Our data-centre customers leave unused spaces in their 19-inch racks, and hot exhaust air returns through them to the cold aisle.
We need a solid blanking panel that closes a 4U space, sold as a ready-to-fit pack.

1. Volume: 20,000 packs a year. Each holds everything needed for fitting, apart from hand tools.
2. Cost: aim for 8 dollars a pack, ex works.
3. Fit: EIA-310-D front rails. The panel is 482.6 mm wide and at most 177.0 mm high with its finish, in a space of 177.8 mm. The opening between the rails is 450 mm.
4. Fixing points: 9.5 mm square holes in rails 2 mm thick. Use the third and tenth holes of the space, 101.6 mm apart vertically and 465.1 mm apart across the rack. Allow for 1 mm of error either way in the spacing across.
5. Air: no vents or open holes in the face. Narrow gaps at the edges are acceptable; a gasketed seal is not needed.
6. Push: people lean on these panels. A palm pressing with 150 N on the middle of the face must leave no permanent dent and move it no more than 5 mm.
7. Pull: it must stay in place under a 100 N pull from the front. A technician must still be able to remove it from the front with a common hand tool, with the rack running and neighbouring equipment undisturbed.
8. Depth: nothing may reach more than 15 mm behind the front surface of the rails, where cables run.
9. Mass: at most 1.2 kg for the pack's contents, so that one hand can hold the panel during fitting.
10. Handling: installers hold it by its two short ends without gloves. Those ends must not cut.
11. Surroundings: indoor air, up to 50 °C behind the panel. It must not feed a fire or rust in normal use. Colour: low-gloss black, to match the racks.

---

## What the rack fixes and what the palm decides

The rack sets the outline, the fixing points and the 450 mm opening. The real load is the 150 N push. Treated as a beam between fixing points 465.1 mm apart, the panel sees 150 × 465.1 / 4 = 17,400 N·mm. The face must also not dish between its long edges.

A central 100 N pull is only 25 N at each of four fixings. It matters mainly because the panel must also come off easily.

## Sheet: which metal, how thick

| Option | Result against the brief |
|---|---|
| Moulded plastic, 3 mm | Face sags over 10 mm without ribs; needs a large mould and a flame-retardant grade |
| Aluminium, 2 mm | Stiff enough and lighter, but about twice the metal cost |
| Steel, 1.0 mm | About 5.5 mm of movement: over the limit |
| Steel, 1.2 mm | About 3.7 mm; 0.96 kg bare |
| Steel, 1.5 mm | About 1.2 kg bare; over the limit once coat and fixings are added |

I choose 1.2 mm DC01 cold-rolled steel, electrogalvanised, and take its yield as 180 MPa; the order must secure this, as the grade alone allows only 140 MPa in design. Its movement has three parts:

- Face between the flanges: 0.017 × 150 × 176² / 33,200 = 2.4 mm, where 33,200 N·mm is the sheet's bending stiffness.
- Whole panel as a beam: 150 × 465.1³ / (48 × 210,000 × 1,950) = 0.8 mm.
- Ears bending back to the rails: up to 0.5 mm, the gap that the fixings leave there.

## A flat plate bends, so the long edges turn back

A flat 1.2 mm plate has a section modulus of 176.4 × 1.2² / 6 = 42 mm³. Even with its ends fully clamped, it reaches 8,700 / 42 = 207 MPa and takes a set.

I turn both long edges back through 90 degrees. At an overall depth of 14.5 mm the section has a second moment of about 1,950 mm⁴, and the flange tips see 17,400 × 12.95 / 1,950 = 116 MPa. At 10 mm overall depth they would see about 240 MPa, so a shallow lip won't do.

Each flange is 435 mm long and centred, which leaves 7.5 mm to each rail. Its free corners have a 2 mm radius. The inside bend radius is 1.2 mm, one sheet thickness.

Where a bend stops at an ear, an open notch would leak air. I lance a slit instead, 0.1 mm wide and 3 mm deep. It runs 0.6 mm past the bend so that the sheet doesn't tear there.

## Ears that a bare hand can hold

A plain ear leaves a cut edge 177 mm long exactly where the installer grips. Folding each end back 180 degrees puts a round edge there and adds a second layer behind the fixing points.

The die folds the hem but doesn't flatten it. The inside radius is 0.6 mm, so the ear is 3.6 mm thick with a 1.2 mm gap inside. The hem reaches 16.2 mm in from the end and backs almost all of the 16.3 mm that lies over the rail.

Fingertips can still reach the hem's free edge, which could cut if left as sheared. The die coins both its corners to a 0.4 mm radius before folding, which leaves 1.2 − 2 × 0.4 = 0.4 mm of flat between them.

The gap causes a problem: a tightened screw would push the face into it. I draw a collar from the hem at each screw to fill the gap. Its bore is 10 mm and its outside diameter 11.2 mm, so it fits under a 12 mm screw head.

## Holding firmly, coming off easily

Spring tongues need no tool, but they must resist a 100 N pull and still let go for the technician. That calls for a release mechanism. Four M6 screws in cage nuts do both jobs with standard parts, and the cages clip into the square holes.

The slots are 10.5 × 7 mm, lying across the rack. The collars leave each 6 mm screw 2 mm of travel either way. A 1 mm spacing error needs only 0.5 mm at each end once the panel is centred.

Screw length follows from the stack: 3.6 mm of ear, 0.5 mm of cage lip, 2 mm of rail, 0.5 mm of cage and 4.5 mm of nut, 11.1 mm in all.

- 12 mm leaves under 1 mm beyond the nut, most of it chamfer.
- 20 mm reaches 15.9 mm behind the rail front, past the limit.
- 16 mm reaches 11.9 mm, so I use it.

At 3 N·m each screw clamps with about 3 / (0.2 × 0.006) = 2,500 N. With the screw centred, 18.5 mm² of collar carries this at 135 MPa.

## One die for the sheet, catalogue parts for the rest

Turret punching and a press brake need little tooling, but every panel is then handled for two flanges and two hems. At 20,000 a year I choose a progressive die. I estimate the tool at 21,000 dollars, about 1 dollar a panel over the first year; this is still to be confirmed.

| Piece | Count | Material | Process | What it asks of the shape |
|---|---|---|---|---|
| Panel | 1 | Electrogalvanised DC01 steel, 1.2 mm | Progressive die, then black textured powder coat | One sheet; all slots pierced at one station; collars clear of the fold; coated after bending |
| Screw, ISO 7045 M6 × 16 | 4 | Blackened steel | Bought | Head wider than the slot |
| Square nut M6 | 4 | C10C steel, zinc plated | Bought in its cage | None |
| Nut cage | 4 | Spring steel, zinc plated | Bought with its nut | Suits a 9.5 mm hole |

The panel's length runs along the coil, so the hems fold across the grain. The coil's deburred edges become the free edges of the flanges. The burr side faces the back and ends up inside the folds. The coat is about 70 microns thick and brings the height from 176.4 to 176.54 mm. Starting from 176.8 mm, the coated panel would be only 0.06 mm below the limit.

Powder doesn't reach deep into the open hems, and phosphate alone won't keep rust away for long. The sheet therefore carries 2.5 microns of zinc on each side, at a somewhat higher metal cost. Dry indoor air takes at most about 0.1 micron of zinc a year, so this is 2.5 / 0.1 = 25 years' worth.

## From press to rack

1. Pierce the slots, draw the collars, notch the outline and lance; part off; coin the hems' free edges round, then hem and bend in the die's last stations.
2. Brush the short cut edges at the ears' corners.
3. Degrease, phosphate, coat and bake, hung by a slot so that the open hems drain.
4. Pack with four cage nuts and four screws.
5. At the rack, clip in the cage nuts, offer up the panel with its flanges inward and start all four screws. Centre the panel, then tighten to 2 N·m.

The panel is symmetrical, so it fits either way up.

## Check against the brief

| Need | Verdict |
|---|---|
| 1. Volume and complete pack | Met: die suited to 20,000 a year; all fixings included |
| 2. Cost | Not costed; served by the single sheet, the die and catalogue fixings. Sheet, pressing, brushing, coat, fixings and packing must be priced against the 8 dollars before release |
| 3. Rack fit | Width and opening met: 482.6 mm wide before coating, flanges 435 mm long. Height to be tested: 176.54 mm coated at nominal size, 0.46 mm under the limit, of which the flanges' spring-back can take 0.42 mm |
| 4. Fixing points | Met: 465.1 × 101.6 mm, with 2 mm of screw travel either way |
| 5. Air | Met with the panel centred: no vents, and the 12 mm screw heads cover the slots even with 1 mm of spacing error |
| 6. Push | To be tested; calculated at 116 MPa in the flanges and 3.7 mm of movement. I estimate 100 MPa beside the screws. The face's own stress under the palm, which decides whether it dents, is still to be worked out |
| 7. Pull and removal | Met: a pull at one corner puts about 140 N on the nearest screw, against about 1,700 N of clamping at 2 N·m; four screws undone from the front |
| 8. Depth | Met: 11.9 mm at the screw tips, 10.4 mm at the flanges |
| 9. Mass | Met: about 1.0 kg with coat and fixings |
| 10. Handling | To be tested: the ends are round, the hem's free edge behind them has 0.4 mm radii, and the corners are brushed |
| 11. Surroundings | Colour met by the textured black coat; 50 °C is far below its baking heat; steel does not feed a fire, but the coat's fire behaviour is to be tested; rust resistance to be tested, above all inside the hems, where zinc and phosphate work without powder, and on the screws, whose blackening protects little: if they rust, they need black zinc plating |

The weak spots, which stay open:

- **Height:** 0.46 mm remains below 177.0 mm. Flanges left 1 degree open at both bends take 2 × 12.1 × tan 1° = 0.42 mm of it, so the die must overbend to bring them square, and a gauge must check coated panels.
- **Push on a long edge:** nearly all the load can go into one flange, at about 230 MPa. A full 150 N there could leave a set. If the buyer wants the edge to take it too, the flanges must be deeper; 4.6 mm is left behind the rails.
- **Off-centre screws:** at the end of a slot's travel, only about 10 mm² of collar lies under the head, and its stress rises to about 240 MPa. The panel must be centred before tightening, and the torque cut to 2 N·m, for 240 × 2 / 3 = 160 MPa.
- **Cage lips:** only about 11 mm² of lip bears on the hem at each screw, at 2,500 / 11 = 230 MPa. The lips mark the coat on the back of the ears and may dent the steel; the lower torque brings this to about 153 MPa. They also hold the hems 0.5 mm off the rails, so a little air passes there. About 1.3 mm also stays open to a neighbouring panel.
- **Open hems:** powder doesn't reach deep inside, where only the zinc and the phosphate protect. The collars are drawn to half the sheet's thickness and keep about half the zinc, some 12 years' worth. If the buyer expects a longer life, the sheet needs thicker zinc.
- **Corner brushing:** this is handwork outside the die.
- **Earthing:** the coat insulates the panel, and there is no earthing point. The buyer must say whether the racks call for one; it would have to be added.

design.py (build123d, millimetres) builds the pieces and their assembly, and ends with product, the parts list, where each made piece names the folder of its shop programs. Its other words: bodies: what moves as one, the first standing still; order: each copy with the way it comes from, and how far; stands: false if it is held, hung or bolted down; mounted: what a wall, door or bench holds; beside: lies by the product; part_of: the larger machine; carries: the load of its use; yearly: how many are made in a year; spec: the ratings, loads, sizes and flows of such a product; tools: tool points with their payload.

FILE: design.py
"""4U solid steel blanking panel for a 19 inch rack, with its four screws and cage nuts."""
from build123d import *

# Panel: mates with the front rails of an EIA-310-D rack
WIDTH = 482.6
HEIGHT = 176.4                      # 4U panel: stays under 177 with its coat and the flanges' spring-back
DEPTH = 14.5
SHEET = 1.2
SLOT_PITCH_X = 465.1                # EIA-310-D rail centres
SLOT_PITCH_Z = 101.6                # third and tenth rail hole of the 4U space
SLOT_L, SLOT_W = 10.5, 7            # M6 with side play
FLANGE_L = 435                      # passes the 450 opening between the rails
FLANGE_R = 2
BEND_R = 1.2                        # inside
BEND_ZONE = BEND_R + SHEET
SLIT_W = 0.1                        # lanced between each bend and its ear
SLIT_DEPTH = BEND_ZONE + SHEET / 2          # ends past the bend, so that it does not tear
HEM_R = SHEET / 2                   # inside; left open, as the die cannot press a hem shut
HEM_ZONE = HEM_R + SHEET
HEM_L = HEM_ZONE + 12 * SHEET
HEM_CORNER_R = 1
HEM_EDGE_R = SHEET / 3              # coined on the free edge, where fingertips reach
COLLAR_D, COLLAR_WALL = 10, SHEET / 2       # spacer in the open hem, under each screw's head
COAT_UM = 70

# Screw: ISO 7045 M6 x 16
THREAD_D, THREAD_PITCH = 6, 1
SCREW_L, TIP_CHAMFER = 16, 0.6
HEAD_D, HEAD_H, HEAD_RIM, HEAD_FLAT, HEAD_R = 12, 4.6, 2, 7, 6
RECESS_D, RECESS_W, RECESS_DEPTH, RECESS_SLOPE = 6.8, 1.2, 3.2, 55      # cross recess H3

# Cage nut M6: clips into the square hole of an EIA-310-D rail
RAIL_HOLE = 9.5
RAIL_T = 2
NUT_W, NUT_H, NUT_R, NUT_FLOAT = 11, 4.5, 1, 0.5
STRIP, CAGE_HOLE = 0.5, 7.5
WING_W, LIP = 8, 1
TAB_W, TAB_H = 5, 3                 # keep the nut in its cage

FIXINGS = 4
ROW_X, ROW_PITCH, ROW_OFFSET = 60, 24, 60


def make_panel():
    """Face in the XZ plane, centred; the flanges point to +y."""
    back = Plane.XZ.offset(-SHEET)
    screws = GridLocations(SLOT_PITCH_X, SLOT_PITCH_Z, 2, 2)
    with BuildPart() as panel:
        # Face, with each end hemmed back behind it to form an ear
        with BuildSketch():
            with Locations((0, HEM_ZONE)):
                SlotOverall(WIDTH, 2 * HEM_ZONE)
                SlotOverall(WIDTH - 2 * SHEET, 2 * HEM_R, mode=Mode.SUBTRACT)
                Rectangle(WIDTH - 2 * HEM_L, 2 * HEM_ZONE, align=(Align.CENTER, Align.MIN), mode=Mode.SUBTRACT)
        extrude(amount=HEIGHT / 2, both=True)
        hem_corners = panel.edges().filter_by(Axis.Y).group_by(lambda e: abs(e.center().X))[0]
        fillet(hem_corners, HEM_CORNER_R)
        # Free edges of the hems; the round runs on along the ears' short edges, which are brushed
        fillet(panel.faces().filter_by(Axis.X).edges().filter_by(Axis.Z), HEM_EDGE_R)
        # Collars, drawn from the hems, stand on the back of the face
        with BuildSketch(back), screws:
            Circle(COLLAR_D / 2 + COLLAR_WALL)
        extrude(amount=-2 * HEM_R)
        with BuildSketch(back), screws:
            Circle(COLLAR_D / 2)
        extrude(amount=-2 * HEM_ZONE, mode=Mode.SUBTRACT)
        with BuildSketch(Plane.XZ):
            # Mounting slots
            with screws:
                SlotOverall(SLOT_L, SLOT_W)
            # Room for the two bends, and a slit at each of their ends
            with GridLocations(0, HEIGHT, 1, 2):
                Rectangle(FLANGE_L, 2 * BEND_ZONE)
            with GridLocations(FLANGE_L + SLIT_W, HEIGHT, 2, 2):
                Rectangle(SLIT_W, 2 * SLIT_DEPTH)
        extrude(amount=-SHEET, mode=Mode.SUBTRACT)
        # Top flange
        with BuildSketch(Plane.YZ):
            with Locations((BEND_ZONE, HEIGHT / 2 - BEND_ZONE)):
                Circle(BEND_ZONE)
                Circle(BEND_R, mode=Mode.SUBTRACT)
                Rectangle(BEND_ZONE, BEND_ZONE, align=(Align.MAX, Align.MIN), mode=Mode.INTERSECT)
            with Locations((DEPTH, HEIGHT / 2)):
                Rectangle(DEPTH - BEND_ZONE, SHEET, align=Align.MAX)
            mirror(about=Plane.XZ)
        extrude(amount=FLANGE_L / 2, both=True)
        fillet(panel.edges().filter_by(Axis.Z).group_by(Axis.Y)[-1], FLANGE_R)
    return panel.part


def make_screw():
    """Origin under the head, shank toward -z."""
    with BuildPart() as screw:
        with BuildSketch(Plane.XZ):
            with BuildLine():
                Polyline((HEAD_FLAT / 2, HEAD_H), (0, HEAD_H), (0, 0), (HEAD_D / 2, 0), (HEAD_D / 2, HEAD_RIM))
                RadiusArc((HEAD_FLAT / 2, HEAD_H), (HEAD_D / 2, HEAD_RIM), HEAD_R)
            make_face()
        revolve(axis=Axis.Z)
        Cylinder(THREAD_D / 2, SCREW_L, align=(Align.CENTER, Align.CENTER, Align.MAX))
        chamfer(screw.edges().sort_by(Axis.Z)[0], TIP_CHAMFER)
        # Cross recess
        for plane in (Plane.XZ, Plane.YZ):
            with BuildSketch(plane):
                with Locations((0, HEAD_H)):
                    Trapezoid(RECESS_D, RECESS_DEPTH, RECESS_SLOPE, rotation=180, align=(Align.CENTER, Align.MIN))
            extrude(amount=RECESS_W / 2, both=True, mode=Mode.SUBTRACT)
    return screw.part


def make_nut():
    """Square nut, standing on z = 0."""
    with BuildPart() as nut:
        with BuildSketch():
            RectangleRounded(NUT_W, NUT_W, NUT_R)
            Circle(THREAD_D / 2, mode=Mode.SUBTRACT)
        extrude(amount=NUT_H)
    return nut.part


def make_cage():
    """Spring cage, standing on z = 0 with its wings up."""
    # The folds of the wings and tabs are drawn sharp
    side = NUT_W / 2 + NUT_FLOAT + STRIP
    top = NUT_H + 2 * STRIP
    neck, front = RAIL_HOLE / 2, top + RAIL_T
    with BuildPart() as cage:
        # Floor and sides, folded in over the nut
        with BuildSketch(Plane.XZ):
            with Locations((0, top / 2)):
                RectangleRounded(2 * side, top, 1.5 * STRIP)
                RectangleRounded(2 * (side - STRIP), NUT_H, STRIP / 2, mode=Mode.SUBTRACT)
            with Locations((0, top)):
                Rectangle(2 * (neck - STRIP), NUT_H, mode=Mode.SUBTRACT)
        extrude(amount=side - STRIP, both=True)
        Hole(CAGE_HOLE / 2)
        # Wings: a neck through the rail, and a bevelled lip that lies flat on its front, under the ear
        with BuildSketch(Plane.XZ):
            Polygon((neck - STRIP, top), (neck, top), (neck, front), (neck + LIP, front),
                    (neck + LIP - STRIP, front + STRIP), (neck - STRIP, front + STRIP), align=None)
            mirror(about=Plane.YZ)
        extrude(amount=WING_W / 2, both=True)
        # End tabs
        with GridLocations(0, 2 * side - STRIP, 1, 2):
            Box(TAB_W, STRIP, TAB_H, align=(Align.CENTER, Align.CENTER, Align.MIN))
    return cage.part


if __name__ == "__main__":
    panel, screw, nut, cage = make_panel(), make_screw(), make_nut(), make_cage()
    row = [(i - (FIXINGS - 1) / 2) * ROW_PITCH for i in range(FIXINGS)]
    assembly = Compound(children=[
        Location((0, 0, HEIGHT / 2), (0, 0, -90)) * panel,  # Panel-1
        *[Location((ROW_X, y - ROW_OFFSET, HEAD_H), (180, 0, 0)) * screw for y in row],  # Screw
        *[Location((ROW_X, y + ROW_OFFSET, 0)) * cage for y in row],  # Nut cage
        *[Location((ROW_X, y + ROW_OFFSET, STRIP)) * nut for y in row],  # Square nut
    ])

SCREWS, CAGES, NUTS = ([f"{name}-{i + 1}" for i in range(FIXINGS)] for name in ("Screw", "Nut cage", "Square nut"))
CAGE_NUT = "cage nut M6 for 9.5 square holes"

product = {
    "name": "4U solid steel rack blanking panel",
    "yearly": 20000,
    "pieces": {
        # The paint is a finely textured black powder coat
        "Panel": {"folder": "panel", "material": "electrogalvanised steel DC01", "finish": "#3a3a3d paint"},
        "Screw": {"bought": f"ISO7045 M{THREAD_D}x{SCREW_L}", "finish": "blackened steel"},
        "Nut cage": {"bought": CAGE_NUT, "material": "spring steel", "finish": "zinc steel"},
        "Square nut": {"bought": CAGE_NUT, "material": "cold-heading steel C10C", "finish": "zinc steel",
                       "threads": [{"male": False, "d": THREAD_D, "pitch": THREAD_PITCH,
                                    "from": [0, 0, 0], "to": [0, 0, NUT_H]}]},
    },
    "bodies": {"panel": ["Panel-1"]},
    # The kit is only laid out; at the rack the cage nuts go in first, then the panel, then the screws
    "order": [
        {"put": ["Panel-1"]},
        *[{"put": [c, n], "from": [0, 0, 1], "travel": 30} for c, n in zip(CAGES, NUTS)],
        {"put": SCREWS, "from": [0, 0, 1], "travel": 30},
    ],
    "stands": False,
    "mounted": ["Panel-1"],         # only its ears are held, by the four screws
    "part_of": "19 inch rack",
    "beside": SCREWS + CAGES + NUTS,
    "carries": [{"on": ["Panel-1"], "newtons": 150, "way": [1, 0, 0]}],
    "spec": {
        "mates": [["Panel-1", "rack 19 4U"]],
        "swap": {"pull": [-1, 0, 0], "grip": "Panel-1", "tools": True, "undo": SCREWS},
        "size": [None, WIDTH, HEIGHT],
        "grams": 1000,              # nominal, with coat and fixings
    },
}
